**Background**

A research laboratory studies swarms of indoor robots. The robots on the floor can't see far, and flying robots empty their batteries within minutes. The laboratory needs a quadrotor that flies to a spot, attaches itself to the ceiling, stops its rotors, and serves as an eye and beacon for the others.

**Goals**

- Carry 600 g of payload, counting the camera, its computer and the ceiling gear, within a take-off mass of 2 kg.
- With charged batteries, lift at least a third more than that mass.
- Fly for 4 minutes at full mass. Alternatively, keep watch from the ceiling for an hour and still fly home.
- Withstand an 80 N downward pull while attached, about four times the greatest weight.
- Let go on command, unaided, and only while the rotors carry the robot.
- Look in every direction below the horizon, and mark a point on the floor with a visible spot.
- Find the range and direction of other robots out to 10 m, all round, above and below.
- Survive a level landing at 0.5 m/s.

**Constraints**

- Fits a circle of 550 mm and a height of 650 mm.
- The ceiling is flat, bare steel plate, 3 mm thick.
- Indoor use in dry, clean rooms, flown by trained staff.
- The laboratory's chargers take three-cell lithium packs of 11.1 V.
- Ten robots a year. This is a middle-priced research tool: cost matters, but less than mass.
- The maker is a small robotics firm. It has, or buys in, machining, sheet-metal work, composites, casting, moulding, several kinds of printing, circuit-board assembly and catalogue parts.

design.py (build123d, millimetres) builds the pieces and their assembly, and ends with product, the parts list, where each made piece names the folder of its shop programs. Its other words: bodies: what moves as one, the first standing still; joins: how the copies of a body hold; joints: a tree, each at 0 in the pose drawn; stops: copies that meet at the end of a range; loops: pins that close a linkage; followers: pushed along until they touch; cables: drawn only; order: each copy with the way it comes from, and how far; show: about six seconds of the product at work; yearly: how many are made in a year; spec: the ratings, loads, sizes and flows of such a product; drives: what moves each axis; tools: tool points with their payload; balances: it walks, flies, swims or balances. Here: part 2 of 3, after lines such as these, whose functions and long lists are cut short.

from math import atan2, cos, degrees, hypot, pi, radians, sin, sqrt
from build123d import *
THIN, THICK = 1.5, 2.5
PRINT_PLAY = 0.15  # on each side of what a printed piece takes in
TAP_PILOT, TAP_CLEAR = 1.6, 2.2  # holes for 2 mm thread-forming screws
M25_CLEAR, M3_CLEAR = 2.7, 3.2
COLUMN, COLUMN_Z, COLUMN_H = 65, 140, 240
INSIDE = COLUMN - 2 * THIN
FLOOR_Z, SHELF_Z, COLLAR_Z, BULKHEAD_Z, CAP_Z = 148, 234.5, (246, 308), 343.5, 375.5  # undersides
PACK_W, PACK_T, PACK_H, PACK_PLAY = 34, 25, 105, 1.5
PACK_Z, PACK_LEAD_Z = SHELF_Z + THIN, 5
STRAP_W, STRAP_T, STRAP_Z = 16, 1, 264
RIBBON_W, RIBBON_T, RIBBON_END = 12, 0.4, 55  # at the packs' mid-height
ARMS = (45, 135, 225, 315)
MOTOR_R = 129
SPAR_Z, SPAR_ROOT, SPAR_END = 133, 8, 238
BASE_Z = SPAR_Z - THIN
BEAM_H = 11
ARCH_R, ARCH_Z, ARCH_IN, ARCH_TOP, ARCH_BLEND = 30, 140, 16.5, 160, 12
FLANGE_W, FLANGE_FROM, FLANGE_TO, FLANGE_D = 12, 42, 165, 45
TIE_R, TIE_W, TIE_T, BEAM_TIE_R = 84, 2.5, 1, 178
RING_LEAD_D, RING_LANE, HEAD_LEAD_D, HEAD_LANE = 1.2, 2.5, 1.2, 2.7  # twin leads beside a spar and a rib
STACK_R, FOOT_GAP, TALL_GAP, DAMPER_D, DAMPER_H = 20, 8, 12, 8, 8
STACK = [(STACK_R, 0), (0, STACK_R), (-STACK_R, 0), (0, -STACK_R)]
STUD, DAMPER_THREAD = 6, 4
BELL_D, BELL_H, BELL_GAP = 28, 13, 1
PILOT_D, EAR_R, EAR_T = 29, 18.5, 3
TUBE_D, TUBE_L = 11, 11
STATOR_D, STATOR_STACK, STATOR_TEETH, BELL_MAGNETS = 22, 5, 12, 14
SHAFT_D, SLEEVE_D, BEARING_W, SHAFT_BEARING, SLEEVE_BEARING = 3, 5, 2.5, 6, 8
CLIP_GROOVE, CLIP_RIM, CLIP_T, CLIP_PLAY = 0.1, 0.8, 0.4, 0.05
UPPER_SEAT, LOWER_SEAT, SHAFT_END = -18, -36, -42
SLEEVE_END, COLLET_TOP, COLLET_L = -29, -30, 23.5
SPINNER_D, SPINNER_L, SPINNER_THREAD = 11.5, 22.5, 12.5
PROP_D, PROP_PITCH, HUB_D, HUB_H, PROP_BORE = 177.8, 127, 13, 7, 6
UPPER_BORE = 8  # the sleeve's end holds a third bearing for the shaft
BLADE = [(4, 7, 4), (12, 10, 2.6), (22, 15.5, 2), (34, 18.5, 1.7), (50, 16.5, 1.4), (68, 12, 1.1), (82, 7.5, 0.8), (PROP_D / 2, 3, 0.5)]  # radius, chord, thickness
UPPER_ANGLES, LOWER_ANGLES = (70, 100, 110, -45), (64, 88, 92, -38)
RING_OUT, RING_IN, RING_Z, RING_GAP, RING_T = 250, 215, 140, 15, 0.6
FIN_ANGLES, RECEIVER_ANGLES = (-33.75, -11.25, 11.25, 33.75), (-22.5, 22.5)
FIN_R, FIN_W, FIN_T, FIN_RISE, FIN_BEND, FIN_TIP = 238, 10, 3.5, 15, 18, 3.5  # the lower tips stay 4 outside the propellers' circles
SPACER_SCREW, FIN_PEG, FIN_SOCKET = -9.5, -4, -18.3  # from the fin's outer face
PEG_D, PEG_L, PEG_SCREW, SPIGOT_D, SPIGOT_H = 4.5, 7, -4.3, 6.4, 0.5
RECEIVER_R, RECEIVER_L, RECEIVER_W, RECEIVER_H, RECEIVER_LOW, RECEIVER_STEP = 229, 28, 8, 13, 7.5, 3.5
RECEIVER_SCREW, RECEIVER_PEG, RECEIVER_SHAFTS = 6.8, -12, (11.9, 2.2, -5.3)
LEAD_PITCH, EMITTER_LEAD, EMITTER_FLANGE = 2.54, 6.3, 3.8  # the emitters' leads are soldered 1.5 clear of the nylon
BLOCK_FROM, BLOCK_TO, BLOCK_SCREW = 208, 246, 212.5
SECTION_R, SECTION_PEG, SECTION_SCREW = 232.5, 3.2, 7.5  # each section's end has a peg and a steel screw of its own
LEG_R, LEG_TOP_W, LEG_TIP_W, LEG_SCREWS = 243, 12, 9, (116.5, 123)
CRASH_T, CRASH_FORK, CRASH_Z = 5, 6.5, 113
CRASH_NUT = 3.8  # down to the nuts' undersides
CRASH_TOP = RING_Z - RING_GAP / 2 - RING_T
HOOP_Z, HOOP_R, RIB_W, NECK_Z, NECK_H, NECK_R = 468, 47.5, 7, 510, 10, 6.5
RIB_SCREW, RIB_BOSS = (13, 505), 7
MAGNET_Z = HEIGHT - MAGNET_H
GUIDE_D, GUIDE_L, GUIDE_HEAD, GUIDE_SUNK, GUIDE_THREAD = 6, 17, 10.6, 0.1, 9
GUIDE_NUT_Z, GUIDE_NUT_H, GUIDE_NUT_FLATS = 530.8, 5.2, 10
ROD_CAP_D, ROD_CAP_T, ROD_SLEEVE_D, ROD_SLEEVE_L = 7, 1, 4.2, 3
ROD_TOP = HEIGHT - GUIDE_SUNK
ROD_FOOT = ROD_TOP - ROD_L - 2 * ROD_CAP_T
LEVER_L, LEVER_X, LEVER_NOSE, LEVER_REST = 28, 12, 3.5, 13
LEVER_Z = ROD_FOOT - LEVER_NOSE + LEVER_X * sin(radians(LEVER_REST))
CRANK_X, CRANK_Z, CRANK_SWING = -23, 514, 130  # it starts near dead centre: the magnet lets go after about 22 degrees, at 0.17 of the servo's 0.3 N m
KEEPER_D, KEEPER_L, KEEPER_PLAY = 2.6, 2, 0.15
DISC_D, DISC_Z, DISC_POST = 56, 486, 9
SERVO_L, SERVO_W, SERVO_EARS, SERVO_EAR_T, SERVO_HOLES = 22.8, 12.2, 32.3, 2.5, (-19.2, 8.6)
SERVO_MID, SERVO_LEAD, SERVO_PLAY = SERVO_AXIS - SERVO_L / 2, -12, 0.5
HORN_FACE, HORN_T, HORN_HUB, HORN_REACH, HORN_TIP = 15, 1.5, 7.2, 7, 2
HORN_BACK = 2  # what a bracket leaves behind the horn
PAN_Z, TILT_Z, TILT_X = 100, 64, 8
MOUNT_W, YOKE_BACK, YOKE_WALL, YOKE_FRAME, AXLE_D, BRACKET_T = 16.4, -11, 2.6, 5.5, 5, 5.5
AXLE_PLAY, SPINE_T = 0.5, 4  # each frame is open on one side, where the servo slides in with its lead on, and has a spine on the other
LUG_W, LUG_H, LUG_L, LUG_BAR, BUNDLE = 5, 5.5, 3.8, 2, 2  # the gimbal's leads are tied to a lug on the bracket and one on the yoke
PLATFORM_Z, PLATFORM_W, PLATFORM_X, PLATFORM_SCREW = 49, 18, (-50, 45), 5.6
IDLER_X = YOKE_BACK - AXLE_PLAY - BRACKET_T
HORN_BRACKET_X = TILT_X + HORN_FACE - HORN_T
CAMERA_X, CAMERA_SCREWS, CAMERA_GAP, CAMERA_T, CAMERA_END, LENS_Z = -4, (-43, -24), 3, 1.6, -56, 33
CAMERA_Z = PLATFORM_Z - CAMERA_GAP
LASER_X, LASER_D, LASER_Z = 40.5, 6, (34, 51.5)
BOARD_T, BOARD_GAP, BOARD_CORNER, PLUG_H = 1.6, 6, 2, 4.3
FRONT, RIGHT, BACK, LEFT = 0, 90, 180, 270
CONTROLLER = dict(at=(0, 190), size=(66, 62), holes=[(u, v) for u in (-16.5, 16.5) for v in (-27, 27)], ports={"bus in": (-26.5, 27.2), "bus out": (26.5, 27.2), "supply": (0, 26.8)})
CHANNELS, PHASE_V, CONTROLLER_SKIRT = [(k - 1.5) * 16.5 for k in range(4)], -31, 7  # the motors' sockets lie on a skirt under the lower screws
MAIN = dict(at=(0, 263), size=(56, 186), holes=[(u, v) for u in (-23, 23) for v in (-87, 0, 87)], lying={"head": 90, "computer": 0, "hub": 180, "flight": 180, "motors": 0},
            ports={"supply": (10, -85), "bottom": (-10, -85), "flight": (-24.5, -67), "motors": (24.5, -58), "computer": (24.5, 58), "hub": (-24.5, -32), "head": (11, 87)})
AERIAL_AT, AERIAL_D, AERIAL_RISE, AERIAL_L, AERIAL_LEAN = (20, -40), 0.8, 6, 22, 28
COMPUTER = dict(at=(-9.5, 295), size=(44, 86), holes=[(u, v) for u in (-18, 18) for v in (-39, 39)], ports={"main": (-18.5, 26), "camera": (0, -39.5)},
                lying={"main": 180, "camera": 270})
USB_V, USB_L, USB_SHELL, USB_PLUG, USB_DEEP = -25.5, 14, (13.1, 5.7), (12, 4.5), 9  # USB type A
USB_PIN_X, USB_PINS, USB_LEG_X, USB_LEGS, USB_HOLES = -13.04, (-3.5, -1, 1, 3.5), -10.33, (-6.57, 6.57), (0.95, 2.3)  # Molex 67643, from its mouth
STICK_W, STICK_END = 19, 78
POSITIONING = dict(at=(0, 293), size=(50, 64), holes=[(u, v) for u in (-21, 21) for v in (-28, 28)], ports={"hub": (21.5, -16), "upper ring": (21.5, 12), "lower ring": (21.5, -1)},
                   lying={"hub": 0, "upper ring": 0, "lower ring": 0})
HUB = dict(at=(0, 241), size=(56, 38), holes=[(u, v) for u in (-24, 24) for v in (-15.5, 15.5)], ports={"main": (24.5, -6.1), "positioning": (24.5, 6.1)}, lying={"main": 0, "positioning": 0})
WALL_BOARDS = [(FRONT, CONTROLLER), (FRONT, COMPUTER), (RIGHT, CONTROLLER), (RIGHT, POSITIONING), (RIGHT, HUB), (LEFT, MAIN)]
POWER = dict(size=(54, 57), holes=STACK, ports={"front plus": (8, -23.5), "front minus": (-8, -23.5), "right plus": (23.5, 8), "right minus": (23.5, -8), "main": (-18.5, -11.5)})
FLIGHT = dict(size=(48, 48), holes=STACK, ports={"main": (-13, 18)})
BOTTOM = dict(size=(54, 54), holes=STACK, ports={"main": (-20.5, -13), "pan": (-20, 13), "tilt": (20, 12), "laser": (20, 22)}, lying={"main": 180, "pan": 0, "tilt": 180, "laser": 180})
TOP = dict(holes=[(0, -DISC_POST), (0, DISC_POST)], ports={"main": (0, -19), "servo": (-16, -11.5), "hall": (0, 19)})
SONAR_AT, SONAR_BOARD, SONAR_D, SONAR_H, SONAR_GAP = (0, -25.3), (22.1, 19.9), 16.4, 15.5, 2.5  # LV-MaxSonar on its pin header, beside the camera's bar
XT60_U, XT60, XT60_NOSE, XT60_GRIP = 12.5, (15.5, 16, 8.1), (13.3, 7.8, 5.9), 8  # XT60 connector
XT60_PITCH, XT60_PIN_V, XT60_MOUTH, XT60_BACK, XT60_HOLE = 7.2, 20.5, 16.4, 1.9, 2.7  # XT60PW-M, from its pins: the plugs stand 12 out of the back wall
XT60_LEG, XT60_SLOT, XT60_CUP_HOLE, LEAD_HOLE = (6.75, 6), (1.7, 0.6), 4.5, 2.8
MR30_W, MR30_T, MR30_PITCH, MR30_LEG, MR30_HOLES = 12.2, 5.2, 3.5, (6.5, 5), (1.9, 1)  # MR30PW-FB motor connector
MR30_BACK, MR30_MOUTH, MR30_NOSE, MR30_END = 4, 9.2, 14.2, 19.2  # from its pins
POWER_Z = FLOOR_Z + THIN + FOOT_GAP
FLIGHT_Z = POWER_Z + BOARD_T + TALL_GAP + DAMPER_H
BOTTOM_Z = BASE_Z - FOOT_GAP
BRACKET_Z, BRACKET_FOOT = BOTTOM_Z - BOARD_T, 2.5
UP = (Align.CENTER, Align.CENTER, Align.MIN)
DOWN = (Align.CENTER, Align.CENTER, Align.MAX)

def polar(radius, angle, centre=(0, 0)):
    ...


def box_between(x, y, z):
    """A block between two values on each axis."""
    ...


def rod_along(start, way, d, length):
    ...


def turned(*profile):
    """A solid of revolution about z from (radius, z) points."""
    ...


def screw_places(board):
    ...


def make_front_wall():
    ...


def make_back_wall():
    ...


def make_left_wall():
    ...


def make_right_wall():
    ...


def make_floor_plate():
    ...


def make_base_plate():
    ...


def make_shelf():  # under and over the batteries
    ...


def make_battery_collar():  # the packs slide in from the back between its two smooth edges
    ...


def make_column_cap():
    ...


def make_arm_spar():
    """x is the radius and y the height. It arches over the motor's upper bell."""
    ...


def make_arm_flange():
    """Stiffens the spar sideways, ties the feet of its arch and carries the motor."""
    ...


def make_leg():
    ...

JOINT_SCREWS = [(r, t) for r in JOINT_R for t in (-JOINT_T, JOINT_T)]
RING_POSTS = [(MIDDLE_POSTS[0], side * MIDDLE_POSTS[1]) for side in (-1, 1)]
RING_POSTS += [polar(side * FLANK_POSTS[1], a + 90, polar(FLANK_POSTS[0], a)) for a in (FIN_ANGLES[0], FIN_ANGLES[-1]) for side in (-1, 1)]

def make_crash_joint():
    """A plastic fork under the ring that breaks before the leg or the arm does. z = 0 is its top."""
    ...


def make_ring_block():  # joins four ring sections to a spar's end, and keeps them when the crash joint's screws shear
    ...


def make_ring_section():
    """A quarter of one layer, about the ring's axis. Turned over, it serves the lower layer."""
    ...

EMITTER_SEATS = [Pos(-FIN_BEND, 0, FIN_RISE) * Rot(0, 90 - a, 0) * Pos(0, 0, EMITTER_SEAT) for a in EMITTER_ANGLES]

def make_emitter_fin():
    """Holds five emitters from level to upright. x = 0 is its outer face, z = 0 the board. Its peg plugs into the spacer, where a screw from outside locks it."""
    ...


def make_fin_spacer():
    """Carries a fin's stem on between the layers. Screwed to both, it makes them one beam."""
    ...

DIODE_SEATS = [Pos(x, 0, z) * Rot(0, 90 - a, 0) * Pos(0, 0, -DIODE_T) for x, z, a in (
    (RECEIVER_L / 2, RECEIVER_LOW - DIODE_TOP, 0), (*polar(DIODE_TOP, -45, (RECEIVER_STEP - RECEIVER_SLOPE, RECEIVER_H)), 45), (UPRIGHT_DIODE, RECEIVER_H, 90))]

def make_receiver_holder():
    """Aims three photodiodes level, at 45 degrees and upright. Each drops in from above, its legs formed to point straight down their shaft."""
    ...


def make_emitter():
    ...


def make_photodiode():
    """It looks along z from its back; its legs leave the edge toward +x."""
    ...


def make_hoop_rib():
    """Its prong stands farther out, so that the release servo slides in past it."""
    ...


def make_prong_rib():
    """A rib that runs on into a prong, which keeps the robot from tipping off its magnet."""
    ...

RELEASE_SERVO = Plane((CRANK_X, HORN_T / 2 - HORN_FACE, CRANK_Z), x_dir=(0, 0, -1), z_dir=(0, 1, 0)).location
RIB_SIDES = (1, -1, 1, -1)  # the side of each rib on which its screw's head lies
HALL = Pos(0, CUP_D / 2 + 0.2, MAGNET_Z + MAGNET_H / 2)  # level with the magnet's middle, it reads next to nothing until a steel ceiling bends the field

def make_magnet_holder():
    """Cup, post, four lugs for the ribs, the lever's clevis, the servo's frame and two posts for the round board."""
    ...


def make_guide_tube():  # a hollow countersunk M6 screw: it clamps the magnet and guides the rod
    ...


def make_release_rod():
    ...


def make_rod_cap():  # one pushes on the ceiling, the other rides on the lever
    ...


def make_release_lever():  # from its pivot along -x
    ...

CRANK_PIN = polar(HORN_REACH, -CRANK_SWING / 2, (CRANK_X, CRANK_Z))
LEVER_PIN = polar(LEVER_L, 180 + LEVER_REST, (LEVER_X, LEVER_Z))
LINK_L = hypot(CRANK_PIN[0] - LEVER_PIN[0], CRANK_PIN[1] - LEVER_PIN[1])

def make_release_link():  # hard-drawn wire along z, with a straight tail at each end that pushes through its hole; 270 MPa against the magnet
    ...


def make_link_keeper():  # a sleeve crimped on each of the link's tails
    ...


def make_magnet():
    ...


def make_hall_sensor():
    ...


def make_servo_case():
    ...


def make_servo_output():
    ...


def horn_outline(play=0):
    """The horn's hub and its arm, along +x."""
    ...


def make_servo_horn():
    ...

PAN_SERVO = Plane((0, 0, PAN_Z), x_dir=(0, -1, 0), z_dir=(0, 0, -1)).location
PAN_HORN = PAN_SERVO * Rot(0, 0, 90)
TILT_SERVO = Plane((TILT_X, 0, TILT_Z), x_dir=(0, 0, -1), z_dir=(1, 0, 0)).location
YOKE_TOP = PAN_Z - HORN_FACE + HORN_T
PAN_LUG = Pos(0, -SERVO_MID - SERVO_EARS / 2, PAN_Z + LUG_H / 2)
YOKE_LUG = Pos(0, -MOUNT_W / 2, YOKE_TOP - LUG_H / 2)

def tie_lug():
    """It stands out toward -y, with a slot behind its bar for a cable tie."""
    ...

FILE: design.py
def open_window():
    """In a servo's frame: its window, which runs out toward -y, and the pilots of its two screws."""
    with BuildSketch() as window:
        with Locations((SERVO_MID, -SERVO_W / 2)):
            Rectangle(SERVO_L + SERVO_PLAY, 2 * SERVO_W + SERVO_PLAY)
        with Locations(*[(x, 0) for x in SERVO_HOLES]):
            Circle(TAP_PILOT / 2)
    return window.sketch


def make_pan_bracket():
    """Hangs from two screws of the stack and holds the pan servo by its ears, output down."""
    low, high = -SERVO_MID - SERVO_EARS / 2, -SERVO_MID + SERVO_EARS / 2
    gap, under = (SERVO_W + SERVO_PLAY) / 2, BRACKET_Z - BRACKET_FOOT
    window, lug = PAN_SERVO * open_window(), tie_lug()
    with BuildPart() as bracket:
        with BuildSketch(Plane.YZ.offset(-gap)):
            Polygon((low, PAN_Z), (high, PAN_Z), (high, PAN_Z + YOKE_FRAME), (5, under), (-5, under), (low, PAN_Z + YOKE_FRAME), align=None)
        extrude(amount=-SPINE_T)
        with BuildSketch(Plane.XZ):  # gusset
            Polygon((-gap - SPINE_T, PAN_Z + YOKE_FRAME), (-gap - SPINE_T, under), (4 - STACK_R, under), align=None)
        extrude(amount=2, both=True)
        add(box_between((-gap, gap), (low, high), (PAN_Z, PAN_Z + YOKE_FRAME)))
        add(lug.moved(PAN_LUG))
        extrude(window, amount=YOKE_FRAME, dir=(0, 0, 1), mode=Mode.SUBTRACT)
        with BuildSketch(Plane.XY.offset(under)):
            SlotCenterToCenter(2 * STACK_R, 10)
            with Locations(STACK[0], STACK[2]):
                Circle(M3_CLEAR / 2, mode=Mode.SUBTRACT)
        extrude(amount=BRACKET_FOOT)
    return bracket.part


def make_tilt_yoke():
    """Keyed on the pan horn. It frames the tilt servo, has a stub axle in line with its output, and a lug for the cables."""
    pocket = PAN_HORN * Pos(0, 0, HORN_FACE) * horn_outline(PRINT_PLAY)
    under, spine = YOKE_TOP - HORN_T - HORN_BACK, (SERVO_W + SERVO_PLAY) / 2 + SPINE_T
    window, lug = TILT_SERVO * open_window(), tie_lug()
    with BuildPart() as yoke:
        add(box_between((YOKE_BACK, TILT_X), (-MOUNT_W / 2, MOUNT_W / 2), (under, YOKE_TOP)))
        with BuildSketch(Plane.YZ.offset(TILT_X)) as frame:
            with Locations((-MOUNT_W / 2, TILT_Z - 11.5)):
                Rectangle(MOUNT_W / 2 + spine, YOKE_TOP - TILT_Z + 11.5, align=(Align.MIN, Align.MIN))
            fillet(frame.vertices().group_by(Axis.Y)[0], 7)
        extrude(amount=-YOKE_FRAME)
        add(lug.moved(YOKE_LUG))
        extrude(window, amount=YOKE_FRAME + 1, dir=(-1, 0, 0), mode=Mode.SUBTRACT)
        with BuildSketch(Plane.YZ.offset(YOKE_BACK)):
            Polygon((-5, TILT_Z), (5, TILT_Z), (MOUNT_W / 2, under), (-MOUNT_W / 2, under), align=None)
            with Locations((0, TILT_Z)):
                Circle(5)
        extrude(amount=YOKE_WALL)
        add(rod_along((YOKE_BACK, 0, TILT_Z), (-1, 0, 0), AXLE_D, BRACKET_T))
        chamfer(yoke.edges().group_by(Axis.X)[0], 0.5)
        extrude(pocket, amount=HORN_T, dir=(0, 0, 1), mode=Mode.SUBTRACT)
        add(rod_along((0, 0, under), (0, 0, 1), TAP_CLEAR, HORN_BACK), mode=Mode.SUBTRACT)
    return yoke.part


def hanger():
    """The body of both platform brackets: x = 0 to their thickness, about the tilt axis."""
    foot = PLATFORM_Z + THIN - TILT_Z
    with BuildPart() as body:
        with BuildSketch(Plane.YZ):
            Polygon((-MOUNT_W / 2, foot), (MOUNT_W / 2, foot), (MOUNT_W / 2, foot + 6.5), (5.2, 0), (-5.2, 0), (-MOUNT_W / 2, foot + 6.5), align=None)
            Circle(5.2)
        extrude(amount=BRACKET_T)
        for y in (-PLATFORM_SCREW, PLATFORM_SCREW):
            add(rod_along((BRACKET_T / 2, y, foot), (0, 0, 1), TAP_PILOT, 5.5), mode=Mode.SUBTRACT)
    return body.part


def make_horn_bracket():
    body, pocket = hanger(), Plane((0, 0, 0), x_dir=(0, 0, -1), z_dir=(1, 0, 0)) * horn_outline(PRINT_PLAY)
    with BuildPart() as bracket:
        add(body)
        extrude(pocket, amount=HORN_T, dir=(1, 0, 0), mode=Mode.SUBTRACT)
        with Locations(Plane.YZ.offset(BRACKET_T)):
            CounterBoreHole(TAP_CLEAR / 2, 2.3, BRACKET_T - HORN_T - HORN_BACK)
    return bracket.part


def make_idler_bracket():
    body = hanger()
    with BuildPart() as bracket:
        add(body)
        with Locations(Plane.YZ.offset(BRACKET_T)):
            CounterSinkHole((AXLE_D + AXLE_PLAY) / 2, AXLE_D / 2 + 0.7, counter_sink_angle=90)
    return bracket.part


PLATFORM_SCREWS = [(x + BRACKET_T / 2, y) for x in (IDLER_X, HORN_BRACKET_X) for y in (-PLATFORM_SCREW, PLATFORM_SCREW)]


def make_camera_platform():
    with BuildPart() as platform:
        with BuildSketch() as plan:
            half = [(PLATFORM_X[0], -PLATFORM_W / 2), (HORN_BRACKET_X + BRACKET_T + 2, -PLATFORM_W / 2), (PLATFORM_X[1], -5)]
            Polygon(*half, *[(x, -y) for x, y in reversed(half)], align=None)
            fillet(plan.vertices(), 3)
            with Locations((LASER_X, 0)):
                Circle(LASER_D / 2 + 0.05, mode=Mode.SUBTRACT)
            with Locations(*PLATFORM_SCREWS, *[(x, 0) for x in CAMERA_SCREWS]):
                Circle(TAP_CLEAR / 2, mode=Mode.SUBTRACT)
            with Locations((5, 0)):
                SlotOverall(24, 8, mode=Mode.SUBTRACT)
        extrude(amount=THIN)
    return platform.part


def make_camera():
    """A long board, lens down, with its plug at the far end. z = 0 is the board's back."""
    lens = LENS_Z - CAMERA_Z
    barrel = turned((0, -7), (6, -7), (6, -9), (7, -9), (7, lens + 0.6), (6.4, lens), (4, lens), (2.5, lens + 1), (0, lens + 1))  # M12 lens
    with BuildPart() as camera:
        add(box_between((PLATFORM_X[0], CAMERA_X + 9), (-PLATFORM_W / 2, PLATFORM_W / 2), (-CAMERA_T, 0)))
        with Locations((CAMERA_X, 0, -CAMERA_T)):
            Box(16, 16, 7 - CAMERA_T, align=DOWN)
        add(barrel.moved(Pos(CAMERA_X, 0)))
        with Locations((sum(CAMERA_SCREWS) / 2, 0, -CAMERA_T)):
            Box(11, 11, 1.6, align=DOWN)
        with BuildSketch(Plane.XZ):
            Polygon((CAMERA_END, 2), (PLATFORM_X[0] - 0.5, -4), (PLATFORM_X[0] + 3, -4), (PLATFORM_X[0] + 3, 0), (PLATFORM_X[0] - 0.5, 0), (PLATFORM_X[0] - 0.5, 7), align=None)
        extrude(amount=6, both=True)
        with Locations(*[(x, 0) for x in CAMERA_SCREWS]):
            Hole(TAP_CLEAR / 2)
    return camera.part


def make_laser():
    length = LASER_Z[1] - LASER_Z[0]
    return turned((0, 1), (1.2, 1), (1.2, 0), (LASER_D / 2 - 0.4, 0), (LASER_D / 2, 0.4), (LASER_D / 2, 4), (LASER_D / 2 - 0.5, 4), (LASER_D / 2 - 0.5, 5.5), (LASER_D / 2, 5.5), (LASER_D / 2, length), (0, length))


# ---------------------------------------------------------------- rotor units

MOTOR_MID = (THIN - EAR_T) / 2
TUBE_TOP, TUBE_END = THIN + TUBE_L, -EAR_T - TUBE_L
SHAFT_CLIP_Z, SLEEVE_CLIP_Z = THIN - CLIP_PLAY - CLIP_T, CLIP_PLAY - EAR_T


def make_motor_mount():
    """The middle flange with a bearing tube to each side."""
    small, large = SHAFT_BEARING / 2, SLEEVE_BEARING / 2
    body = turned((small, TUBE_TOP), (small, TUBE_TOP - BEARING_W), (small - 0.5, TUBE_TOP - BEARING_W), (small - 0.5, THIN + BEARING_W), (small, THIN + BEARING_W), (small, THIN),
                  (large, THIN - 1), (large, -EAR_T - BEARING_W), (large - 0.5, -EAR_T - BEARING_W), (large - 0.5, TUBE_END + BEARING_W), (large, TUBE_END + BEARING_W), (large, TUBE_END),
                  (TUBE_D / 2, TUBE_END), (TUBE_D / 2, -EAR_T), (PILOT_D / 2, -EAR_T), (PILOT_D / 2, THIN - 0.4), (PILOT_D / 2 - 0.4, THIN), (TUBE_D / 2, THIN), (TUBE_D / 2, TUBE_TOP))
    with BuildPart() as mount:
        add(body)
        with BuildSketch():
            with PolarLocations(EAR_R - 3, 4, 45):
                SlotCenterToCenter(6, 6)
            with PolarLocations(EAR_R, 4, 45):
                Circle(1.25, mode=Mode.SUBTRACT)
        extrude(amount=-EAR_T)
    return mount.part


def make_motor_stator():  # twelve wound teeth
    with BuildPart() as stator:
        with BuildSketch():
            Circle(STATOR_D / 2)
            Circle(TUBE_D / 2, mode=Mode.SUBTRACT)
            with PolarLocations(STATOR_D / 2, STATOR_TEETH, 180 / STATOR_TEETH):
                Rectangle(8, 1, mode=Mode.SUBTRACT)
        extrude(amount=STATOR_STACK / 2, both=True)
        with PolarLocations(8.6, STATOR_TEETH):
            Box(3, 2.6, STATOR_STACK + 3.6)
    return stator.part


def make_motor_bell():
    """Open at z = 0, lined with magnets, with six vents in its end."""
    wall, end = BELL_D / 2 - 1, BELL_H - 2
    cup = turned((wall, 0), (BELL_D / 2, 0), (BELL_D / 2, end - 0.5), (BELL_D / 2 - 2.5, BELL_H), (PROP_BORE / 2, BELL_H), (PROP_BORE / 2, end), (wall - 1, end), (wall, end - 1))
    with BuildPart() as bell:
        add(cup)
        with Locations((0, 0, 5)):
            with PolarLocations(wall - 0.7, BELL_MAGNETS):
                Box(1.6, 4, STATOR_STACK + 1)
        with Locations((0, 0, BELL_H)):
            with PolarLocations(8.8, 6):
                Hole(2, 2)
    return bell.part


def clip_groove(r, z):
    """A circlip's groove in a rising profile."""
    return (r, z - CLIP_PLAY), (r - CLIP_GROOVE, z - CLIP_PLAY), (r - CLIP_GROOVE, z + CLIP_T + CLIP_PLAY), (r, z + CLIP_T + CLIP_PLAY)


def make_motor_shaft():
    top, r = THIN + BELL_GAP + BELL_H, SHAFT_D / 2
    return turned((0, SHAFT_END), (r - 0.3, SHAFT_END), (r, SHAFT_END + 0.3), *clip_groove(r, SHAFT_CLIP_Z), (r, top - 2.9), (PROP_BORE / 2, top - 2.9), (PROP_BORE / 2, top),
                  (4, top), (4, top + 3), (r, top + 3), (r, top + 4), (0, top + 4))


def make_motor_sleeve():
    """The lower bell's hollow shaft, with the upper propeller's seat and a left-hand M8 x 0.75 thread. The bearing in its end lifts the shaft's first critical speed to 22,000 rpm."""
    bore, r, end, seat = SHAFT_D / 2 + 0.2, SLEEVE_D / 2, -EAR_T - BELL_GAP - BELL_H, SLEEVE_END + BEARING_W
    return turned((SHAFT_BEARING / 2, SLEEVE_END), (UPPER_BORE / 2 - 0.3, SLEEVE_END), (UPPER_BORE / 2, SLEEVE_END + 0.3), (UPPER_BORE / 2, UPPER_SEAT), (HUB_D / 2, UPPER_SEAT), (HUB_D / 2, end),
                  (PROP_BORE / 2, end), (PROP_BORE / 2, end + 2.9), (r, end + 2.9), *clip_groove(r, SLEEVE_CLIP_Z), (r, 1.3 - EAR_T), (bore, 1.3 - EAR_T), (bore, seat), (SHAFT_BEARING / 2, seat))


def circlip(d):
    inner, outer = d / 2 - CLIP_GROOVE, d / 2 + CLIP_RIM
    ring = turned((inner, 0), (outer, 0), (outer, CLIP_T), (inner, CLIP_T))
    with BuildPart() as clip:
        add(ring)
        add(box_between((0, d), (-0.4, 0.4), (0, CLIP_T)), mode=Mode.SUBTRACT)
    return clip.part


def make_shaft_clip():  # it leads the lower propeller's lift into the bearing above it
    return circlip(SHAFT_D)


def make_sleeve_clip():  # it carries the sleeve's weight
    return circlip(SLEEVE_D)


def ball_bearing(bore, outside):
    r, rim = bore / 2 + 0.02, outside / 2
    return turned((r, 0), (r + 0.4, 0), (r + 0.4, 0.2), (rim - 0.4, 0.2), (rim - 0.4, 0), (rim, 0), (rim, BEARING_W), (rim - 0.4, BEARING_W),
                  (rim - 0.4, BEARING_W - 0.2), (r + 0.4, BEARING_W - 0.2), (r + 0.4, BEARING_W), (r, BEARING_W))


def make_shaft_bearing():
    return ball_bearing(SHAFT_D, SHAFT_BEARING)


def make_sleeve_bearing():
    return ball_bearing(SLEEVE_D, SLEEVE_BEARING)


def make_collet():
    body = turned((SHAFT_D / 2, COLLET_TOP), (4, COLLET_TOP), (PROP_BORE / 2, COLLET_TOP - 5), (PROP_BORE / 2, COLLET_TOP - COLLET_L + 0.5), (PROP_BORE / 2 - 0.5, COLLET_TOP - COLLET_L),
                  (0, COLLET_TOP - COLLET_L), (0, SHAFT_END), (SHAFT_D / 2, SHAFT_END))
    with BuildPart() as collet:
        add(body)
        with Locations((0, 0, COLLET_TOP)):
            Box(10, 0.5, 10, align=DOWN, mode=Mode.SUBTRACT)
    return collet.part


def make_cone_washer():
    return turned((3.8, COLLET_TOP - 1), (5, COLLET_TOP - 1), (SPINNER_D / 2, COLLET_TOP - 3), (SPINNER_D / 2, LOWER_SEAT), (3.05, LOWER_SEAT), (3.05, COLLET_TOP - 4.75))


def make_spinner():
    """A bullet nut, point down, with a cross hole for a tommy bar."""
    with BuildPart() as spinner:
        with BuildSketch(Plane.XZ):
            with BuildLine():
                Polyline((0, -SPINNER_L), (0, -SPINNER_THREAD), (PROP_BORE / 2, -SPINNER_THREAD), (PROP_BORE / 2, 0), (SPINNER_D / 2, 0), (SPINNER_D / 2, -5))
                flank = TangentArc((SPINNER_D / 2, -5), (2.6, 1.6 - SPINNER_L), tangent=(0, -1))
                TangentArc((0, -SPINNER_L), flank @ 1, tangent=(1, 0))
            make_face()
        revolve(axis=Axis.Z)
        add(rod_along((0, -SPINNER_D, 5.5 - SPINNER_L), (0, 1, 0), 2.2, 2 * SPINNER_D), mode=Mode.SUBTRACT)
    return spinner.part


def propeller(bore):
    """Two twisted blades on a hub that hangs from z = 0. It lifts when it turns clockwise, seen from above."""
    with BuildPart() as blade:
        for radius, chord, thickness in BLADE:
            pitch = min(atan2(PROP_PITCH, 2 * pi * radius), radians(38))
            with BuildSketch(Plane((radius, 0, -HUB_H / 2), x_dir=(0, cos(pitch), -sin(pitch)), z_dir=(1, 0, 0))):
                Ellipse(chord / 2, thickness / 2)
        loft()
    with BuildPart() as prop:
        Cylinder(HUB_D / 2, HUB_H, rotation=(0, 0, 90), align=DOWN)
        with PolarLocations(0, 2):
            add(blade.part)
        Hole(bore / 2 + 0.03)
    return prop.part


def make_lower_propeller():
    return propeller(PROP_BORE)


def make_upper_propeller():
    return mirror(propeller(UPPER_BORE), about=Plane.XZ)


# ---------------------------------------------------------------- boards and what plugs into them

def bare_board(board, hole, leads=(), slots=(), skirt=0):
    """leads: x, y and diameter of the holes for heavy wires and for the pins of sockets. skirt: what is added along the lower edge."""
    with BuildPart() as bare:
        with BuildSketch():
            with Locations((0, -skirt / 2)):
                RectangleRounded(board["size"][0], board["size"][1] + skirt, BOARD_CORNER)
            with Locations(*board["holes"]):
                Circle(hole / 2, mode=Mode.SUBTRACT)
            for x, y, d in leads:
                with Locations((x, y)):
                    Circle(d / 2, mode=Mode.SUBTRACT)
            for place in slots:
                with Locations(place):
                    SlotOverall(*XT60_SLOT, rotation=90, mode=Mode.SUBTRACT)
        extrude(amount=BOARD_T)
    return bare.part


XT60_PINS = (-XT60_PITCH / 2, XT60_PITCH / 2)
BATTERY_PINS = [(u + x, XT60_PIN_V, XT60_HOLE) for u in (-XT60_U, XT60_U) for x in XT60_PINS]
MR30_PINS = [(k * MR30_PITCH, 0, MR30_HOLES[0]) for k in (-1, 0, 1)] + [(side * MR30_LEG[0], MR30_LEG[1], MR30_HOLES[1]) for side in (-1, 1)]
USB_PINS_AND_LEGS = [(USB_PIN_X, y, USB_HOLES[0]) for y in USB_PINS] + [(USB_LEG_X, y, USB_HOLES[1]) for y in USB_LEGS]


def make_motor_controller():
    supply = [(x, CONTROLLER["ports"]["supply"][1], XT60_CUP_HOLE) for x in XT60_PINS]
    return bare_board(CONTROLLER, M25_CLEAR, supply + [(u + x, PHASE_V - y, d) for u in CHANNELS for x, y, d in MR30_PINS], skirt=CONTROLLER_SKIRT)


def make_main_board():
    bare = bare_board(MAIN, M25_CLEAR)
    with BuildPart() as board:
        add(bare)
        with Locations(AERIAL_AT):
            Hole(AERIAL_D / 2 + 0.1)
    return board.part


def make_aerial():
    """A quarter-wave wire for 2.4 GHz, soldered through the main board."""
    lean, rise = polar(AERIAL_L, AERIAL_LEAN, (0, BOARD_T + AERIAL_RISE))
    with BuildPart() as aerial:
        with BuildLine() as path:
            FilletPolyline((0, 0, 0), (0, 0, BOARD_T + AERIAL_RISE), (0, lean, rise), radius=2 * AERIAL_D)
        with BuildSketch():
            Circle(AERIAL_D / 2)
        sweep(path=path.line)
    return aerial.part


def make_computer_board():
    return bare_board(COMPUTER, M25_CLEAR, [(COMPUTER["size"][0] / 2 + x, USB_V + y, d) for x, y, d in USB_PINS_AND_LEGS])


def make_positioning_board():
    return bare_board(POSITIONING, M25_CLEAR)


def make_hub_board():
    return bare_board(HUB, M25_CLEAR)


def make_power_board():
    wires = [(*place, LEAD_HOLE) for name, place in POWER["ports"].items() if name != "main"]
    return bare_board(POWER, M3_CLEAR, BATTERY_PINS + wires, [(u + side * XT60_LEG[0], XT60_PIN_V + XT60_LEG[1]) for u in (-XT60_U, XT60_U) for side in (-1, 1)])


def make_flight_computer():
    return bare_board(FLIGHT, M3_CLEAR)


def make_bottom_board():
    return bare_board(BOTTOM, M3_CLEAR)


def make_top_board():
    with BuildPart() as bare:
        Cylinder(DISC_D / 2, BOARD_T, align=UP)
        with Locations(*TOP["holes"]):
            Hole(TAP_CLEAR / 2)
    return bare.part


def make_usb_socket():
    """Its mouth is at x = 0 and faces +x."""
    with BuildPart() as socket:
        add(box_between((-USB_L, 0), (-USB_SHELL[0] / 2, USB_SHELL[0] / 2), (0, USB_SHELL[1])))
        with Locations((-USB_DEEP / 2, 0, USB_SHELL[1] / 2)):
            Box(USB_DEEP, *USB_PLUG, mode=Mode.SUBTRACT)
        for x, y, d in USB_PINS_AND_LEGS:
            add(rod_along((x, y, 1), (0, 0, -1), d - 0.3, BOARD_T + 2))
    return socket.part


def make_radio_stick():
    """A USB radio without its case: plug, board, shield can and chip aerial."""
    end, mid = STICK_END - COMPUTER["at"][0] - COMPUTER["size"][0] / 2, USB_SHELL[1] / 2
    with BuildPart() as stick:
        with Locations((-USB_DEEP, 0, mid)):
            Box(USB_DEEP + 6, *USB_PLUG, align=(Align.MIN, Align.CENTER, Align.CENTER))
        add(box_between((3, end), (-STICK_W / 2, STICK_W / 2), (mid - 0.5, mid + 0.5)))
        add(box_between((end - 36, end - 10), (1 - STICK_W / 2, STICK_W / 2 - 1), (mid, mid + 2.8)))
        add(box_between((12, 22), (-5, 5), (mid, mid + 1.6)))
        add(box_between((end - 5, end - 2), (-5, 5), (mid, mid + 1.8)))
    return stick.part


def make_sonar():
    """A complete ranger: pin header at the origin, board and transducer."""
    r, top, edge = SONAR_D / 2, SONAR_GAP + SONAR_H, LEAD_PITCH / 2
    can = turned((0, SONAR_GAP), (r, SONAR_GAP), (r, top - 0.5), (r - 0.5, top), (r - 1.5, top), (r - 1.5, top - 1.5), (0, top - 1.5))
    with BuildPart() as sonar:
        Box(7 * LEAD_PITCH, LEAD_PITCH, SONAR_GAP, align=UP)
        add(box_between((-SONAR_BOARD[0] / 2, SONAR_BOARD[0] / 2), (edge, edge - SONAR_BOARD[1]), (SONAR_GAP, SONAR_GAP + BOARD_T)))
        add(can.moved(Pos(0, -2 - r)))
    return sonar.part


def keyed_block(width, length, height):
    """A connector's body along y, about y = 0: two bevelled edges key it, on the side of an XT60's minus pole."""
    with BuildPart() as block:
        Box(width, length, height)
        chamfer(block.edges().filter_by(Axis.Y).group_by(Axis.X)[0], height / 4)
    return block.part


def xt60_shell(length):
    """Its mouth is at y = 0 and faces +y."""
    shell, room = keyed_block(XT60[0], length, XT60[2]), keyed_block(*XT60_NOSE)
    with BuildPart() as socket:
        add(shell.moved(Pos(0, -length / 2)))
        add(room.moved(Pos(0, -XT60_NOSE[1] / 2)), mode=Mode.SUBTRACT)
    return socket.part


def make_battery_socket():
    """It lies on its board, on two pins and two retaining legs."""
    shell, under = xt60_shell(XT60_MOUTH + XT60_BACK), -XT60[2] / 2 - BOARD_T - 1
    with BuildPart() as socket:
        add(shell)
        for side in (-1, 1):
            add(rod_along((side * XT60_PITCH / 2, -XT60_MOUTH, 0), (0, 0, -1), XT60_HOLE - 0.2, -under))
            with Locations((side * XT60_LEG[0], XT60_LEG[1] - XT60_MOUTH, 0)):
                Box(XT60_SLOT[1] - 0.2, XT60_SLOT[0] - 0.6, -under, align=DOWN)
    return socket.part


def make_controller_socket():
    """It stands on the back of its board and reaches through the wall's window."""
    shell = xt60_shell(XT60[1])
    with BuildPart() as socket:
        add(shell)
        for x in XT60_PINS:
            add(rod_along((x, -XT60[1], 0), (0, -1, 0), XT60_CUP_HOLE - 0.3, BOARD_T + 2))
    return socket.part


def make_battery_plug():
    grip, nose = keyed_block(XT60[0], XT60_GRIP, XT60[2]), keyed_block(*XT60_NOSE)
    with BuildPart() as plug:
        add(grip.moved(Pos(0, XT60_GRIP / 2)))
        add(nose.moved(Pos(0, -XT60_NOSE[1] / 2)))
    return plug.part


def mr30_block(start, end, wall=0):
    return keyed_block(MR30_W - 2 * wall, end - start, MR30_T - 2 * wall).moved(Pos(0, (start + end) / 2, MR30_T / 2))


def make_motor_socket():
    """It lies on z = 0 with its three pins at y = 0, and faces +y."""
    body, nose = mr30_block(MR30_BACK, MR30_MOUTH), mr30_block(MR30_MOUTH, MR30_NOSE, 0.8)
    with BuildPart() as socket:
        add(body)
        add(nose)
        for x, y, d in MR30_PINS:
            add(rod_along((x, y, MR30_T / 2), (0, 0, -1), d - 0.3, MR30_T / 2 + BOARD_T + 1))
            add(box_between((x - d / 2, x + d / 2), (y - d / 2, MR30_BACK + 2), (MR30_T / 2 - 0.8, MR30_T / 2 + 0.8)))
    return socket.part


def make_motor_plug():
    body, room = mr30_block(MR30_MOUTH, MR30_END), mr30_block(MR30_MOUTH, MR30_NOSE, 0.8)
    with BuildPart() as plug:
        add(body)
        add(room, mode=Mode.SUBTRACT)
    return plug.part


def make_battery():
    with BuildPart() as pack:
        with BuildSketch():
            RectangleRounded(PACK_W, PACK_T, 2)
        extrude(amount=PACK_H)
        add(box_between((PACK_W / 2, PACK_W / 2 + 5), (-4, 4), (1, 2 * PACK_LEAD_Z - 1)))  # the leads leave here
    return pack.part


def band(width, depth, thickness, height):
    """A closed band round a rectangle that is centred on the z axis."""
    with BuildPart() as loop:
        with BuildSketch():
            RectangleRounded(width + 2 * thickness, depth + 2 * thickness, thickness)
            Rectangle(width, depth, mode=Mode.SUBTRACT)
        extrude(amount=height)
    return loop.part

def make_battery_strap():  # round both packs and the front wall's mullion
    return band(PACK_W, PACK_T + COLUMN / 2, STRAP_T, STRAP_W)


def make_pull_ribbon():  # stuck behind the inner pack; its two tails hang out of the back and draw both packs out straight
    with BuildPart() as ribbon:
        with BuildSketch() as plan:
            with Locations((0, -PACK_T - RIBBON_T)):
                Rectangle(PACK_W + 2 * RIBBON_T, PACK_T + RIBBON_T + RIBBON_END, align=(Align.CENTER, Align.MIN))
            fillet(plan.vertices().group_by(Axis.Y)[0], RIBBON_T)
            with Locations((0, -PACK_T)):
                Rectangle(PACK_W, PACK_T + RIBBON_END, align=(Align.CENTER, Align.MIN), mode=Mode.SUBTRACT)
        extrude(amount=RIBBON_W / 2, both=True)
    return ribbon.part


PHASE_D, PHASE_GAP = 1.6, 1.8  # motor wires


def make_cable_tie():  # round an arm's flange and its six wires
    return band(FLANGE_W, THIN + PHASE_D + 0.6, TIE_T, TIE_W)


def make_spar_tie():  # round a spar and the ring's leads
    return band(2 * (RING_LANE + RING_LEAD_D), BEAM_H, TIE_T, TIE_W)


def make_arch_tie():  # the same, at the top of the arch
    return band(2 * (RING_LANE + RING_LEAD_D), ARCH_Z + ARCH_R - ARCH_TOP + 0.1, TIE_T, TIE_W)


def make_rib_tie():  # round a rib and the head's lead
    return band(RIB_W + 0.1, THICK / 2 + HEAD_LANE + HEAD_LEAD_D, TIE_T, TIE_W)


def make_lug_tie():  # round a lug's bar and the gimbal's three leads
    return band(LUG_W + 0.2, LUG_BAR + BUNDLE, TIE_T, TIE_W)


def make_platform_tie():  # round the platform and the camera's lead
    return band(PLATFORM_W, THIN + BUNDLE, TIE_T, TIE_W)


# ---------------------------------------------------------------- fasteners

def pan_screw(d, length, head, high, point=None):
    """ISO 7045, or with a point a thread-forming screw."""
    tip = [(0.2, -length), (d / 2, point - length)] if point else [(0.38 * d, -length), (d / 2, 0.12 * d - length)]
    body = turned((0, -length), *tip, (d / 2, 0), (head / 2, 0), (head / 2, 0.45 * high), (0.43 * head, 0.8 * high), (0.3 * head, high), (0, high))
    with BuildPart() as screw:
        add(body)
        with Locations(Pos(0, 0, high), Pos(0, 0, high) * Rot(0, 0, 90)):
            Box(0.5 * head, 0.12 * head, 0.55 * high, align=DOWN, mode=Mode.SUBTRACT)
    return screw.part


def machine_screw(d, length):
    return pan_screw(d, length, *{2: (4, 1.6), 2.5: (5, 2.1), 3: (5.6, 2.4)}[d])


def tapping_screw(length):
    return pan_screw(2, length, 3.8, 1.66, point=1.6)


def hexagon(d, flats, height, stud=0, depth=None):
    """A nut or a standoff on z = 0, with a stud below it if it has one."""
    with BuildPart() as part:
        with BuildSketch():
            RegularPolygon(flats / 2, 6, major_radius=False)
        extrude(amount=height)
        if stud:
            Cylinder(d / 2, stud, align=DOWN)
        with Locations((0, 0, height)):
            Hole(d / 2, depth or height)
    return part.part


def make_lock_nut():
    """ISO 10511, M2."""
    nut, collar = hexagon(2, 4, 1.6), turned((1, 1.6), (1.9, 1.6), (1.6, 2.2), (1, 2.2))
    with BuildPart() as lock_nut:
        add(nut)
        add(collar)
    return lock_nut.part


def make_damper():
    """A silicone bobbin with an M3 stud below and an M3 thread above."""
    r = DAMPER_D / 2
    return turned((0, -STUD), (1.5, -STUD), (1.5, 0), (r, 0), (r, 1.5), (r - 0.7, DAMPER_H / 2), (r, DAMPER_H - 1.5), (r, DAMPER_H), (1.5, DAMPER_H), (1.5, DAMPER_H - DAMPER_THREAD), (0, DAMPER_H - DAMPER_THREAD))


def make_camera_spacer():  # tapped, so that it keeps its screw on the camera
    return hexagon(2, 4, CAMERA_GAP)


def make_lever_pin():
    return turned((0, 0), (0.8, 0), (1, 0.2), (1, 5.8), (0.8, 6), (0, 6))


# ---------------------------------------------------------------- places

FLIP = Rot(180, 0, 0)
UPRIGHT = Plane.XZ.location  # x stays, y points up, z points to -y


def on_face(face, u, z, out):
    """A place on a face of the column: across, height, and distance from the column's axis."""
    return Rot(0, 0, face) * UPRIGHT * Pos(u, z, out)


def radial(angle, r=0):
    """The place of a thick plate that stands on a ray."""
    return Rot(0, 0, angle) * UPRIGHT * Pos(r, 0, -THICK / 2)


def across(angle, r, z, offset):
    """A place beside a ray, with z pointing away from the ray's plane."""
    return Rot(0, 0, angle) * Pos(r, offset, z) * Rot(-90 if offset > 0 else 90, 0, 0)


def board_place(face, board):
    return on_face(face, *board["at"], COLUMN / 2 + BOARD_GAP)


MOTORS = [Rot(0, 0, a) * Pos(MOTOR_R, 0, BASE_Z) for a in ARMS]
MOTOR_ENDS = [m * Pos(0, 0, MOTOR_MID) * end * Pos(0, 0, (THIN + EAR_T) / 2 + BELL_GAP) for m in MOTORS for end in (Pos(), FLIP)]
SECTIONS = [Rot(0, 0, 90 * k) * Pos(0, 0, RING_Z) * layer * Pos(0, 0, RING_GAP / 2) for layer in (Pos(), FLIP) for k in range(4)]
FINS = [s * Rot(0, 0, a) * Pos(FIN_R, 0, RING_T) for s in SECTIONS for a in FIN_ANGLES]
RECEIVERS = [s * Rot(0, 0, a) * Pos(RECEIVER_R, 0, RING_T) for s in SECTIONS for a in RECEIVER_ANGLES]
EMITTERS = [fin * seat for fin in FINS for seat in EMITTER_SEATS]
DIODES = [holder * seat for holder in RECEIVERS for seat in DIODE_SEATS]
BOARD_POSTS = [on_face(face, u, z, COLUMN / 2) for face, board in WALL_BOARDS for u, z in screw_places(board)]
RIB_SCREWS = [across(a, *RIB_SCREW, 3 * side) for a, side in zip(ARMS, RIB_SIDES)]
SERVOS, HORNS, CRANK = [PAN_SERVO, TILT_SERVO], [PAN_HORN, TILT_SERVO], RELEASE_SERVO * Rot(0, 0, CRANK_SWING / 2 - 90)
ROUND_SPAR = Rot(90, 90, 0) * Pos(0, 0, -TIE_W / 2)
SERVO_SCREWS = [RELEASE_SERVO * Pos(x, 0, 0) * FLIP for x in SERVO_HOLES] + [s * Pos(x, 0, SERVO_EAR_T) for s in SERVOS for x in SERVO_HOLES]
LINK = Plane((LEVER_PIN[0], 0, LEVER_PIN[1]), z_dir=(CRANK_PIN[0] - LEVER_PIN[0], 0, CRANK_PIN[1] - LEVER_PIN[1]), x_dir=(CRANK_PIN[1] - LEVER_PIN[1], 0, LEVER_PIN[0] - CRANK_PIN[0])).location
POWER_AT, FLIGHT_AT, BOTTOM_AT, TOP_AT = Pos(0, 0, POWER_Z), Pos(0, 0, FLIGHT_Z), Pos(0, 0, BOTTOM_Z) * FLIP, Pos(0, 0, DISC_Z)
USB = board_place(FRONT, COMPUTER) * Pos(COMPUTER["size"][0] / 2, USB_V, BOARD_T)
BATTERY_SOCKETS = [POWER_AT * Pos(u, XT60_PIN_V + XT60_MOUTH, BOARD_T + XT60[2] / 2) for u in (XT60_U, -XT60_U)]
CONTROLLERS = [board_place(face, CONTROLLER) for face in (FRONT, RIGHT)]
CONTROLLER_SOCKETS = [c * Pos(*CONTROLLER["ports"]["supply"], -XT60[1]) * Rot(-90, 0, 0) for c in CONTROLLERS]
MOTOR_SOCKETS = [c * Pos(u, PHASE_V, BOARD_T) * Rot(0, 0, 180) for c in CONTROLLERS for u in CHANNELS]
SECTION_ENDS = [s * Rot(0, 0, side * 45) * Pos(SECTION_R, -side * SECTION_SCREW, RING_T) for s in SECTIONS for side in (-1, 1)]
PACKS = [Rot(0, 0, a) * Pos(0, -PACK_T / 2, PACK_Z) for a in (0, 180)]

if __name__ == "__main__":
    spar, flange, leg, crash_joint, ring_block = make_arm_spar(), make_arm_flange(), make_leg(), make_crash_joint(), make_ring_block()
    shelf, collar, hoop_rib, prong_rib, rod_cap = make_shelf(), make_battery_collar(), make_hoop_rib(), make_prong_rib(), make_rod_cap()
    section, fin, spacer, receiver = make_ring_section(), make_emitter_fin(), make_fin_spacer(), make_receiver_holder()
    emitter, photodiode, controller = make_emitter(), make_photodiode(), make_motor_controller()
    mount, stator, bell, shaft, sleeve = make_motor_mount(), make_motor_stator(), make_motor_bell(), make_motor_shaft(), make_motor_sleeve()
    shaft_bearing, sleeve_bearing, collet, cone, spinner = make_shaft_bearing(), make_sleeve_bearing(), make_collet(), make_cone_washer(), make_spinner()
    upper_prop, lower_prop, servo_case, servo_output, horn = make_upper_propeller(), make_lower_propeller(), make_servo_case(), make_servo_output(), make_servo_horn()
    battery, socket, plug, tie, damper, camera_spacer = make_battery(), make_battery_socket(), make_battery_plug(), make_cable_tie(), make_damper(), make_camera_spacer()
    controller_socket, motor_socket, motor_plug = make_controller_socket(), make_motor_socket(), make_motor_plug()
    shaft_clip, sleeve_clip, keeper, lug_tie = make_shaft_clip(), make_sleeve_clip(), make_link_keeper(), make_lug_tie()
    tap6, tap8, tap10 = tapping_screw(6), tapping_screw(8), tapping_screw(10)
    m2x6, m2x10, m25x4, m25x5, m25x6 = machine_screw(2, 6), machine_screw(2, 10), machine_screw(2.5, 4), machine_screw(2.5, 5), machine_screw(2.5, 6)
    m3x5, m3x8, m3x20 = machine_screw(3, 5), machine_screw(3, 8), machine_screw(3, 20)
    m2_nut, m3_nut, thin_nut = make_lock_nut(), hexagon(3, 5.5, 2.4), hexagon(UPPER_BORE, 12, 3)
    board_post, ring_post, root_post = hexagon(2.5, 5, BOARD_GAP), hexagon(2.5, 5, RING_GAP), hexagon(3, 5.5, FLOOR_Z - SPAR_Z)
    short_stud, tall_stud = hexagon(3, 5.5, FOOT_GAP, STUD, STUD), hexagon(3, 5.5, TALL_GAP, STUD, STUD + 1)

    assembly = Compound(children=[
        Pos(0, 0, BASE_Z) * make_base_plate(),  # Base plate-1
        Pos(0, 0, FLOOR_Z) * make_floor_plate(),  # Floor plate-1
        *[Pos(0, 0, z) * shelf for z in (SHELF_Z, BULKHEAD_Z)],  # Shelf
        *[Pos(0, 0, z) * collar for z in COLLAR_Z],  # Battery collar
        Pos(0, 0, CAP_Z) * make_column_cap(),  # Column cap-1
        on_face(FRONT, 0, 0, INSIDE / 2) * make_front_wall(),  # Front wall-1
        on_face(RIGHT, 0, 0, INSIDE / 2) * make_right_wall(),  # Right wall-1
        on_face(BACK, 0, 0, INSIDE / 2) * make_back_wall(),  # Back wall-1
        on_face(LEFT, 0, 0, INSIDE / 2) * make_left_wall(),  # Left wall-1
        *[radial(a) * spar for a in ARMS],  # Arm spar
        *[Rot(0, 0, a) * Pos(0, 0, BASE_Z) * flange for a in ARMS],  # Arm flange
        *[Rot(0, 0, a) * Pos(TIE_R, 0, SPAR_Z - (THIN + PHASE_D + 0.6) / 2) * ROUND_SPAR * tie for a in ARMS],  # Cable tie
        Rot(0, 0, ARMS[0]) * Pos(BEAM_TIE_R, 0, RING_Z) * ROUND_SPAR * make_spar_tie(),  # Spar tie-1
        Rot(0, 0, ARMS[0]) * Pos(MOTOR_R, 0, (ARCH_Z + ARCH_R + ARCH_TOP - 0.1) / 2) * ROUND_SPAR * make_arch_tie(),  # Arch tie-1
        Rot(0, 0, ARMS[2]) * Pos(HOOP_R - RIB_W / 2 - 0.05, (HEAD_LANE + HEAD_LEAD_D - THICK / 2) / 2, HOOP_Z - TIE_W / 2) * make_rib_tie(),  # Rib tie-1
        *[Rot(0, 0, a) * Pos(0, 0, RING_Z) * ring_block for a in ARMS],  # Ring block
        *[across(a, BLOCK_SCREW, RING_Z, -3) * tap10 for a in ARMS],  # Block screw
        *[Rot(0, 0, a) * Pos(0, 0, CRASH_TOP) * crash_joint for a in ARMS],  # Crash joint
        *[radial(a, LEG_R) * leg for a in ARMS],  # Leg
        *[across(a, LEG_R, z, -CRASH_FORK / 2) * m2x10 for a in ARMS for z in LEG_SCREWS],  # Leg screw
        *[across(a, LEG_R, z, CRASH_FORK / 2) * m2_nut for a in ARMS for z in LEG_SCREWS],  # Leg nut
        *[Rot(0, 0, a) * Pos(r, t, 2 * RING_Z - CRASH_TOP) * m3x20 for a in ARMS for r, t in JOINT_SCREWS],  # Joint screw
        *[Rot(0, 0, a) * Pos(r, t, CRASH_TOP - CRASH_NUT) * Rot(0, 0, 90) * m3_nut for a in ARMS for r, t in JOINT_SCREWS],  # Joint nut
        *[place * section for place in SECTIONS],  # Ring section
        *[place * tap6 for place in SECTION_ENDS],  # Section screw
        *[place * fin for place in FINS],  # Emitter fin
        *[place * emitter for place in EMITTERS],  # Emitter
        *[place * Pos(0, 0, PEG_SCREW) * Rot(0, 90, 0) * tap6 for place in FINS],  # Fin screw
        *[place * Pos(0, 0, -RING_T - RING_GAP / 2) * spacer for place in FINS[:16]],  # Fin spacer
        *[place * Pos(SPACER_SCREW, 0, 0) * tap6 for place in FINS],  # Spacer screw
        *[place * receiver for place in RECEIVERS],  # Receiver holder
        *[place * photodiode for place in DIODES],  # Photodiode
        *[place * Pos(RECEIVER_SCREW, 0, -RING_T) * FLIP * tap6 for place in RECEIVERS],  # Receiver screw
        *[place * Pos(x, y, -RING_GAP) * ring_post for place in SECTIONS[:4] for x, y in RING_POSTS],  # Ring post
        *[place * Pos(x, y, RING_T) * m25x6 for place in SECTIONS for x, y in RING_POSTS],  # Ring post screw
        *[place * mount for place in MOTORS],  # Motor mount
        *[place * Pos(0, 0, 5) * stator for place in MOTOR_ENDS],  # Motor stator
        *[place * bell for place in MOTOR_ENDS],  # Motor bell
        *[place * shaft for place in MOTORS],  # Motor shaft
        *[place * sleeve for place in MOTORS],  # Motor sleeve
        *[place * Pos(0, 0, z) * shaft_bearing for place in MOTORS for z in (THIN, TUBE_TOP - BEARING_W, SLEEVE_END)],  # Shaft bearing
        *[place * Pos(0, 0, z) * sleeve_bearing for place in MOTORS for z in (-EAR_T - BEARING_W, TUBE_END)],  # Sleeve bearing
        *[place * Pos(0, 0, SHAFT_CLIP_Z) * shaft_clip for place in MOTORS],  # Shaft clip
        *[place * Pos(0, 0, SLEEVE_CLIP_Z) * sleeve_clip for place in MOTORS],  # Sleeve clip
        *[place * Pos(*polar(EAR_R, a), THIN) * m25x5 for place in MOTORS for a in ARMS],  # Motor screw
        *[place * Rot(0, 0, turn - a) * Pos(0, 0, UPPER_SEAT) * upper_prop for place, a, turn in zip(MOTORS, ARMS, UPPER_ANGLES)],  # Upper propeller
        *[place * Pos(0, 0, UPPER_SEAT - HUB_H) * FLIP * thin_nut for place in MOTORS],  # Propeller nut
        *[place * collet for place in MOTORS],  # Collet
        *[place * cone for place in MOTORS],  # Cone washer
        *[place * Rot(0, 0, turn - a) * Pos(0, 0, LOWER_SEAT) * lower_prop for place, a, turn in zip(MOTORS, ARMS, LOWER_ANGLES)],  # Lower propeller
        *[place * Pos(0, 0, LOWER_SEAT - HUB_H) * Rot(0, 0, -35) * spinner for place in MOTORS],  # Spinner
        *[Pos(x, y, SPAR_Z) * root_post for x, y in STACK],  # Root post
        *[Pos(x, y, z) * side * short_stud for z, side in ((FLOOR_Z + THIN, Pos()), (BASE_Z, FLIP)) for x, y in STACK],  # Short stud
        POWER_AT * make_power_board(),  # Power board-1
        *[place * socket for place in BATTERY_SOCKETS],  # Battery socket
        *[place * plug for place in BATTERY_SOCKETS],  # Battery plug
        *[POWER_AT * Pos(x, y, BOARD_T) * Rot(0, 0, 30) * tall_stud for x, y in STACK],  # Tall stud
        *[FLIGHT_AT * Pos(x, y, -DAMPER_H) * damper for x, y in STACK],  # Damper
        FLIGHT_AT * make_flight_computer(),  # Flight computer-1
        *[place * Pos(x, y, BOARD_T) * m3x5 for place, holes in ((FLIGHT_AT, STACK), (BOTTOM_AT, STACK[1::2])) for x, y in holes],  # Stack screw
        BOTTOM_AT * make_bottom_board(),  # Bottom board-1
        BOTTOM_AT * Pos(*SONAR_AT, BOARD_T) * make_sonar(),  # Sonar-1
        *[place * board_post for place in BOARD_POSTS],  # Board post
        *[place * Pos(0, 0, -THIN) * FLIP * m25x4 for place in BOARD_POSTS],  # Wall screw
        *[place * Pos(0, 0, BOARD_GAP + BOARD_T) * m25x4 for place in BOARD_POSTS],  # Board screw
        *[place * controller for place in CONTROLLERS],  # Motor controller
        *[place * controller_socket for place in CONTROLLER_SOCKETS],  # Controller socket
        *[place * plug for place in CONTROLLER_SOCKETS],  # Controller plug
        *[place * motor_socket for place in MOTOR_SOCKETS],  # Motor socket
        *[place * motor_plug for place in MOTOR_SOCKETS],  # Motor plug
        board_place(LEFT, MAIN) * make_main_board(),  # Main board-1
        board_place(LEFT, MAIN) * Pos(*AERIAL_AT) * make_aerial(),  # Aerial-1
        board_place(FRONT, COMPUTER) * make_computer_board(),  # Computer board-1
        board_place(RIGHT, POSITIONING) * make_positioning_board(),  # Positioning board-1
        board_place(RIGHT, HUB) * make_hub_board(),  # Hub board-1
        USB * make_usb_socket(),  # USB socket-1
        USB * make_radio_stick(),  # Radio stick-1
        *[place * battery for place in PACKS],  # Battery
        Pos(0, (PACK_T - COLUMN / 2) / 2, STRAP_Z) * make_battery_strap(),  # Battery strap-1
        Pos(0, 0, PACK_Z + PACK_H / 2) * make_pull_ribbon(),  # Pull ribbon-1
        *[radial(a) * hoop_rib for a in ARMS[0::2]],  # Hoop rib
        *[radial(a) * prong_rib for a in ARMS[1::2]],  # Prong rib
        *[place * tap10 for place in RIB_SCREWS],  # Rib screw
        Pos() * make_magnet_holder(),  # Magnet holder-1
        Pos(0, 0, MAGNET_Z) * make_magnet(),  # Magnet-1
        Pos(0, 0, ROD_TOP) * make_guide_tube(),  # Guide tube-1
        Pos(0, 0, GUIDE_NUT_Z) * Rot(0, 0, 90) * hexagon(GUIDE_D, GUIDE_NUT_FLATS, GUIDE_NUT_H),  # Guide nut-1
        HALL * make_hall_sensor(),  # Hall sensor-1
        Pos(0, 0, ROD_FOOT + ROD_CAP_T) * make_release_rod(),  # Release rod-1
        *[place * rod_cap for place in (Pos(0, 0, ROD_TOP) * FLIP, Pos(0, 0, ROD_FOOT))],  # Rod cap
        Pos(LEVER_X, THIN / 2, LEVER_Z) * UPRIGHT * Rot(0, 0, LEVER_REST) * make_release_lever(),  # Release lever-1
        Pos(LEVER_X, 3, LEVER_Z) * UPRIGHT * make_lever_pin(),  # Lever pin-1
        LINK * make_release_link(),  # Release link-1
        *[LINK * Pos(0, -THIN / 2 - KEEPER_PLAY, z) * UPRIGHT * keeper for z in (LINK_L, 0)],  # Link keeper
        TOP_AT * make_top_board(),  # Top board-1
        *[TOP_AT * Pos(x, y) * FLIP * tap6 for x, y in TOP["holes"]],  # Top board screw
        RELEASE_SERVO * servo_case,  # Release servo case-1
        RELEASE_SERVO * servo_output,  # Release servo output-1
        CRANK * horn,  # Release horn-1
        *[place * servo_case for place in SERVOS],  # Servo case
        *[place * servo_output for place in SERVOS],  # Servo output
        *[place * horn for place in HORNS],  # Servo horn
        *[place * tap8 for place in SERVO_SCREWS],  # Servo screw
        RELEASE_SERVO * Pos(0, 0, HORN_FACE) * machine_screw(2, 4),  # Crank screw-1
        *[place * Pos(0, 0, HORN_FACE + HORN_BACK) * m2x6 for place in SERVOS],  # Horn screw
        Pos() * make_pan_bracket(),  # Pan bracket-1
        *[BOTTOM_AT * Pos(x, y, BOARD_T + BRACKET_FOOT) * m3x8 for x, y in STACK[0::2]],  # Bracket screw
        Pos() * make_tilt_yoke(),  # Tilt yoke-1
        Pos(HORN_BRACKET_X, 0, TILT_Z) * make_horn_bracket(),  # Horn bracket-1
        Pos(IDLER_X, 0, TILT_Z) * make_idler_bracket(),  # Idler bracket-1
        Pos(0, 0, PLATFORM_Z) * make_camera_platform(),  # Camera platform-1
        *[Pos(x, y, PLATFORM_Z) * FLIP * tap6 for x, y in PLATFORM_SCREWS],  # Platform screw
        Pos(0, 0, CAMERA_Z) * make_camera(),  # Camera-1
        *[Pos(x, 0, CAMERA_Z) * camera_spacer for x in CAMERA_SCREWS],  # Camera spacer
        *[Pos(x, 0, CAMERA_Z - CAMERA_T) * FLIP * m2x10 for x in CAMERA_SCREWS],  # Camera screw
        *[Pos(x, 0, PLATFORM_Z + THIN) * m2_nut for x in CAMERA_SCREWS],  # Camera nut
        Pos(LASER_X, 0, LASER_Z[0]) * make_laser(),  # Laser-1
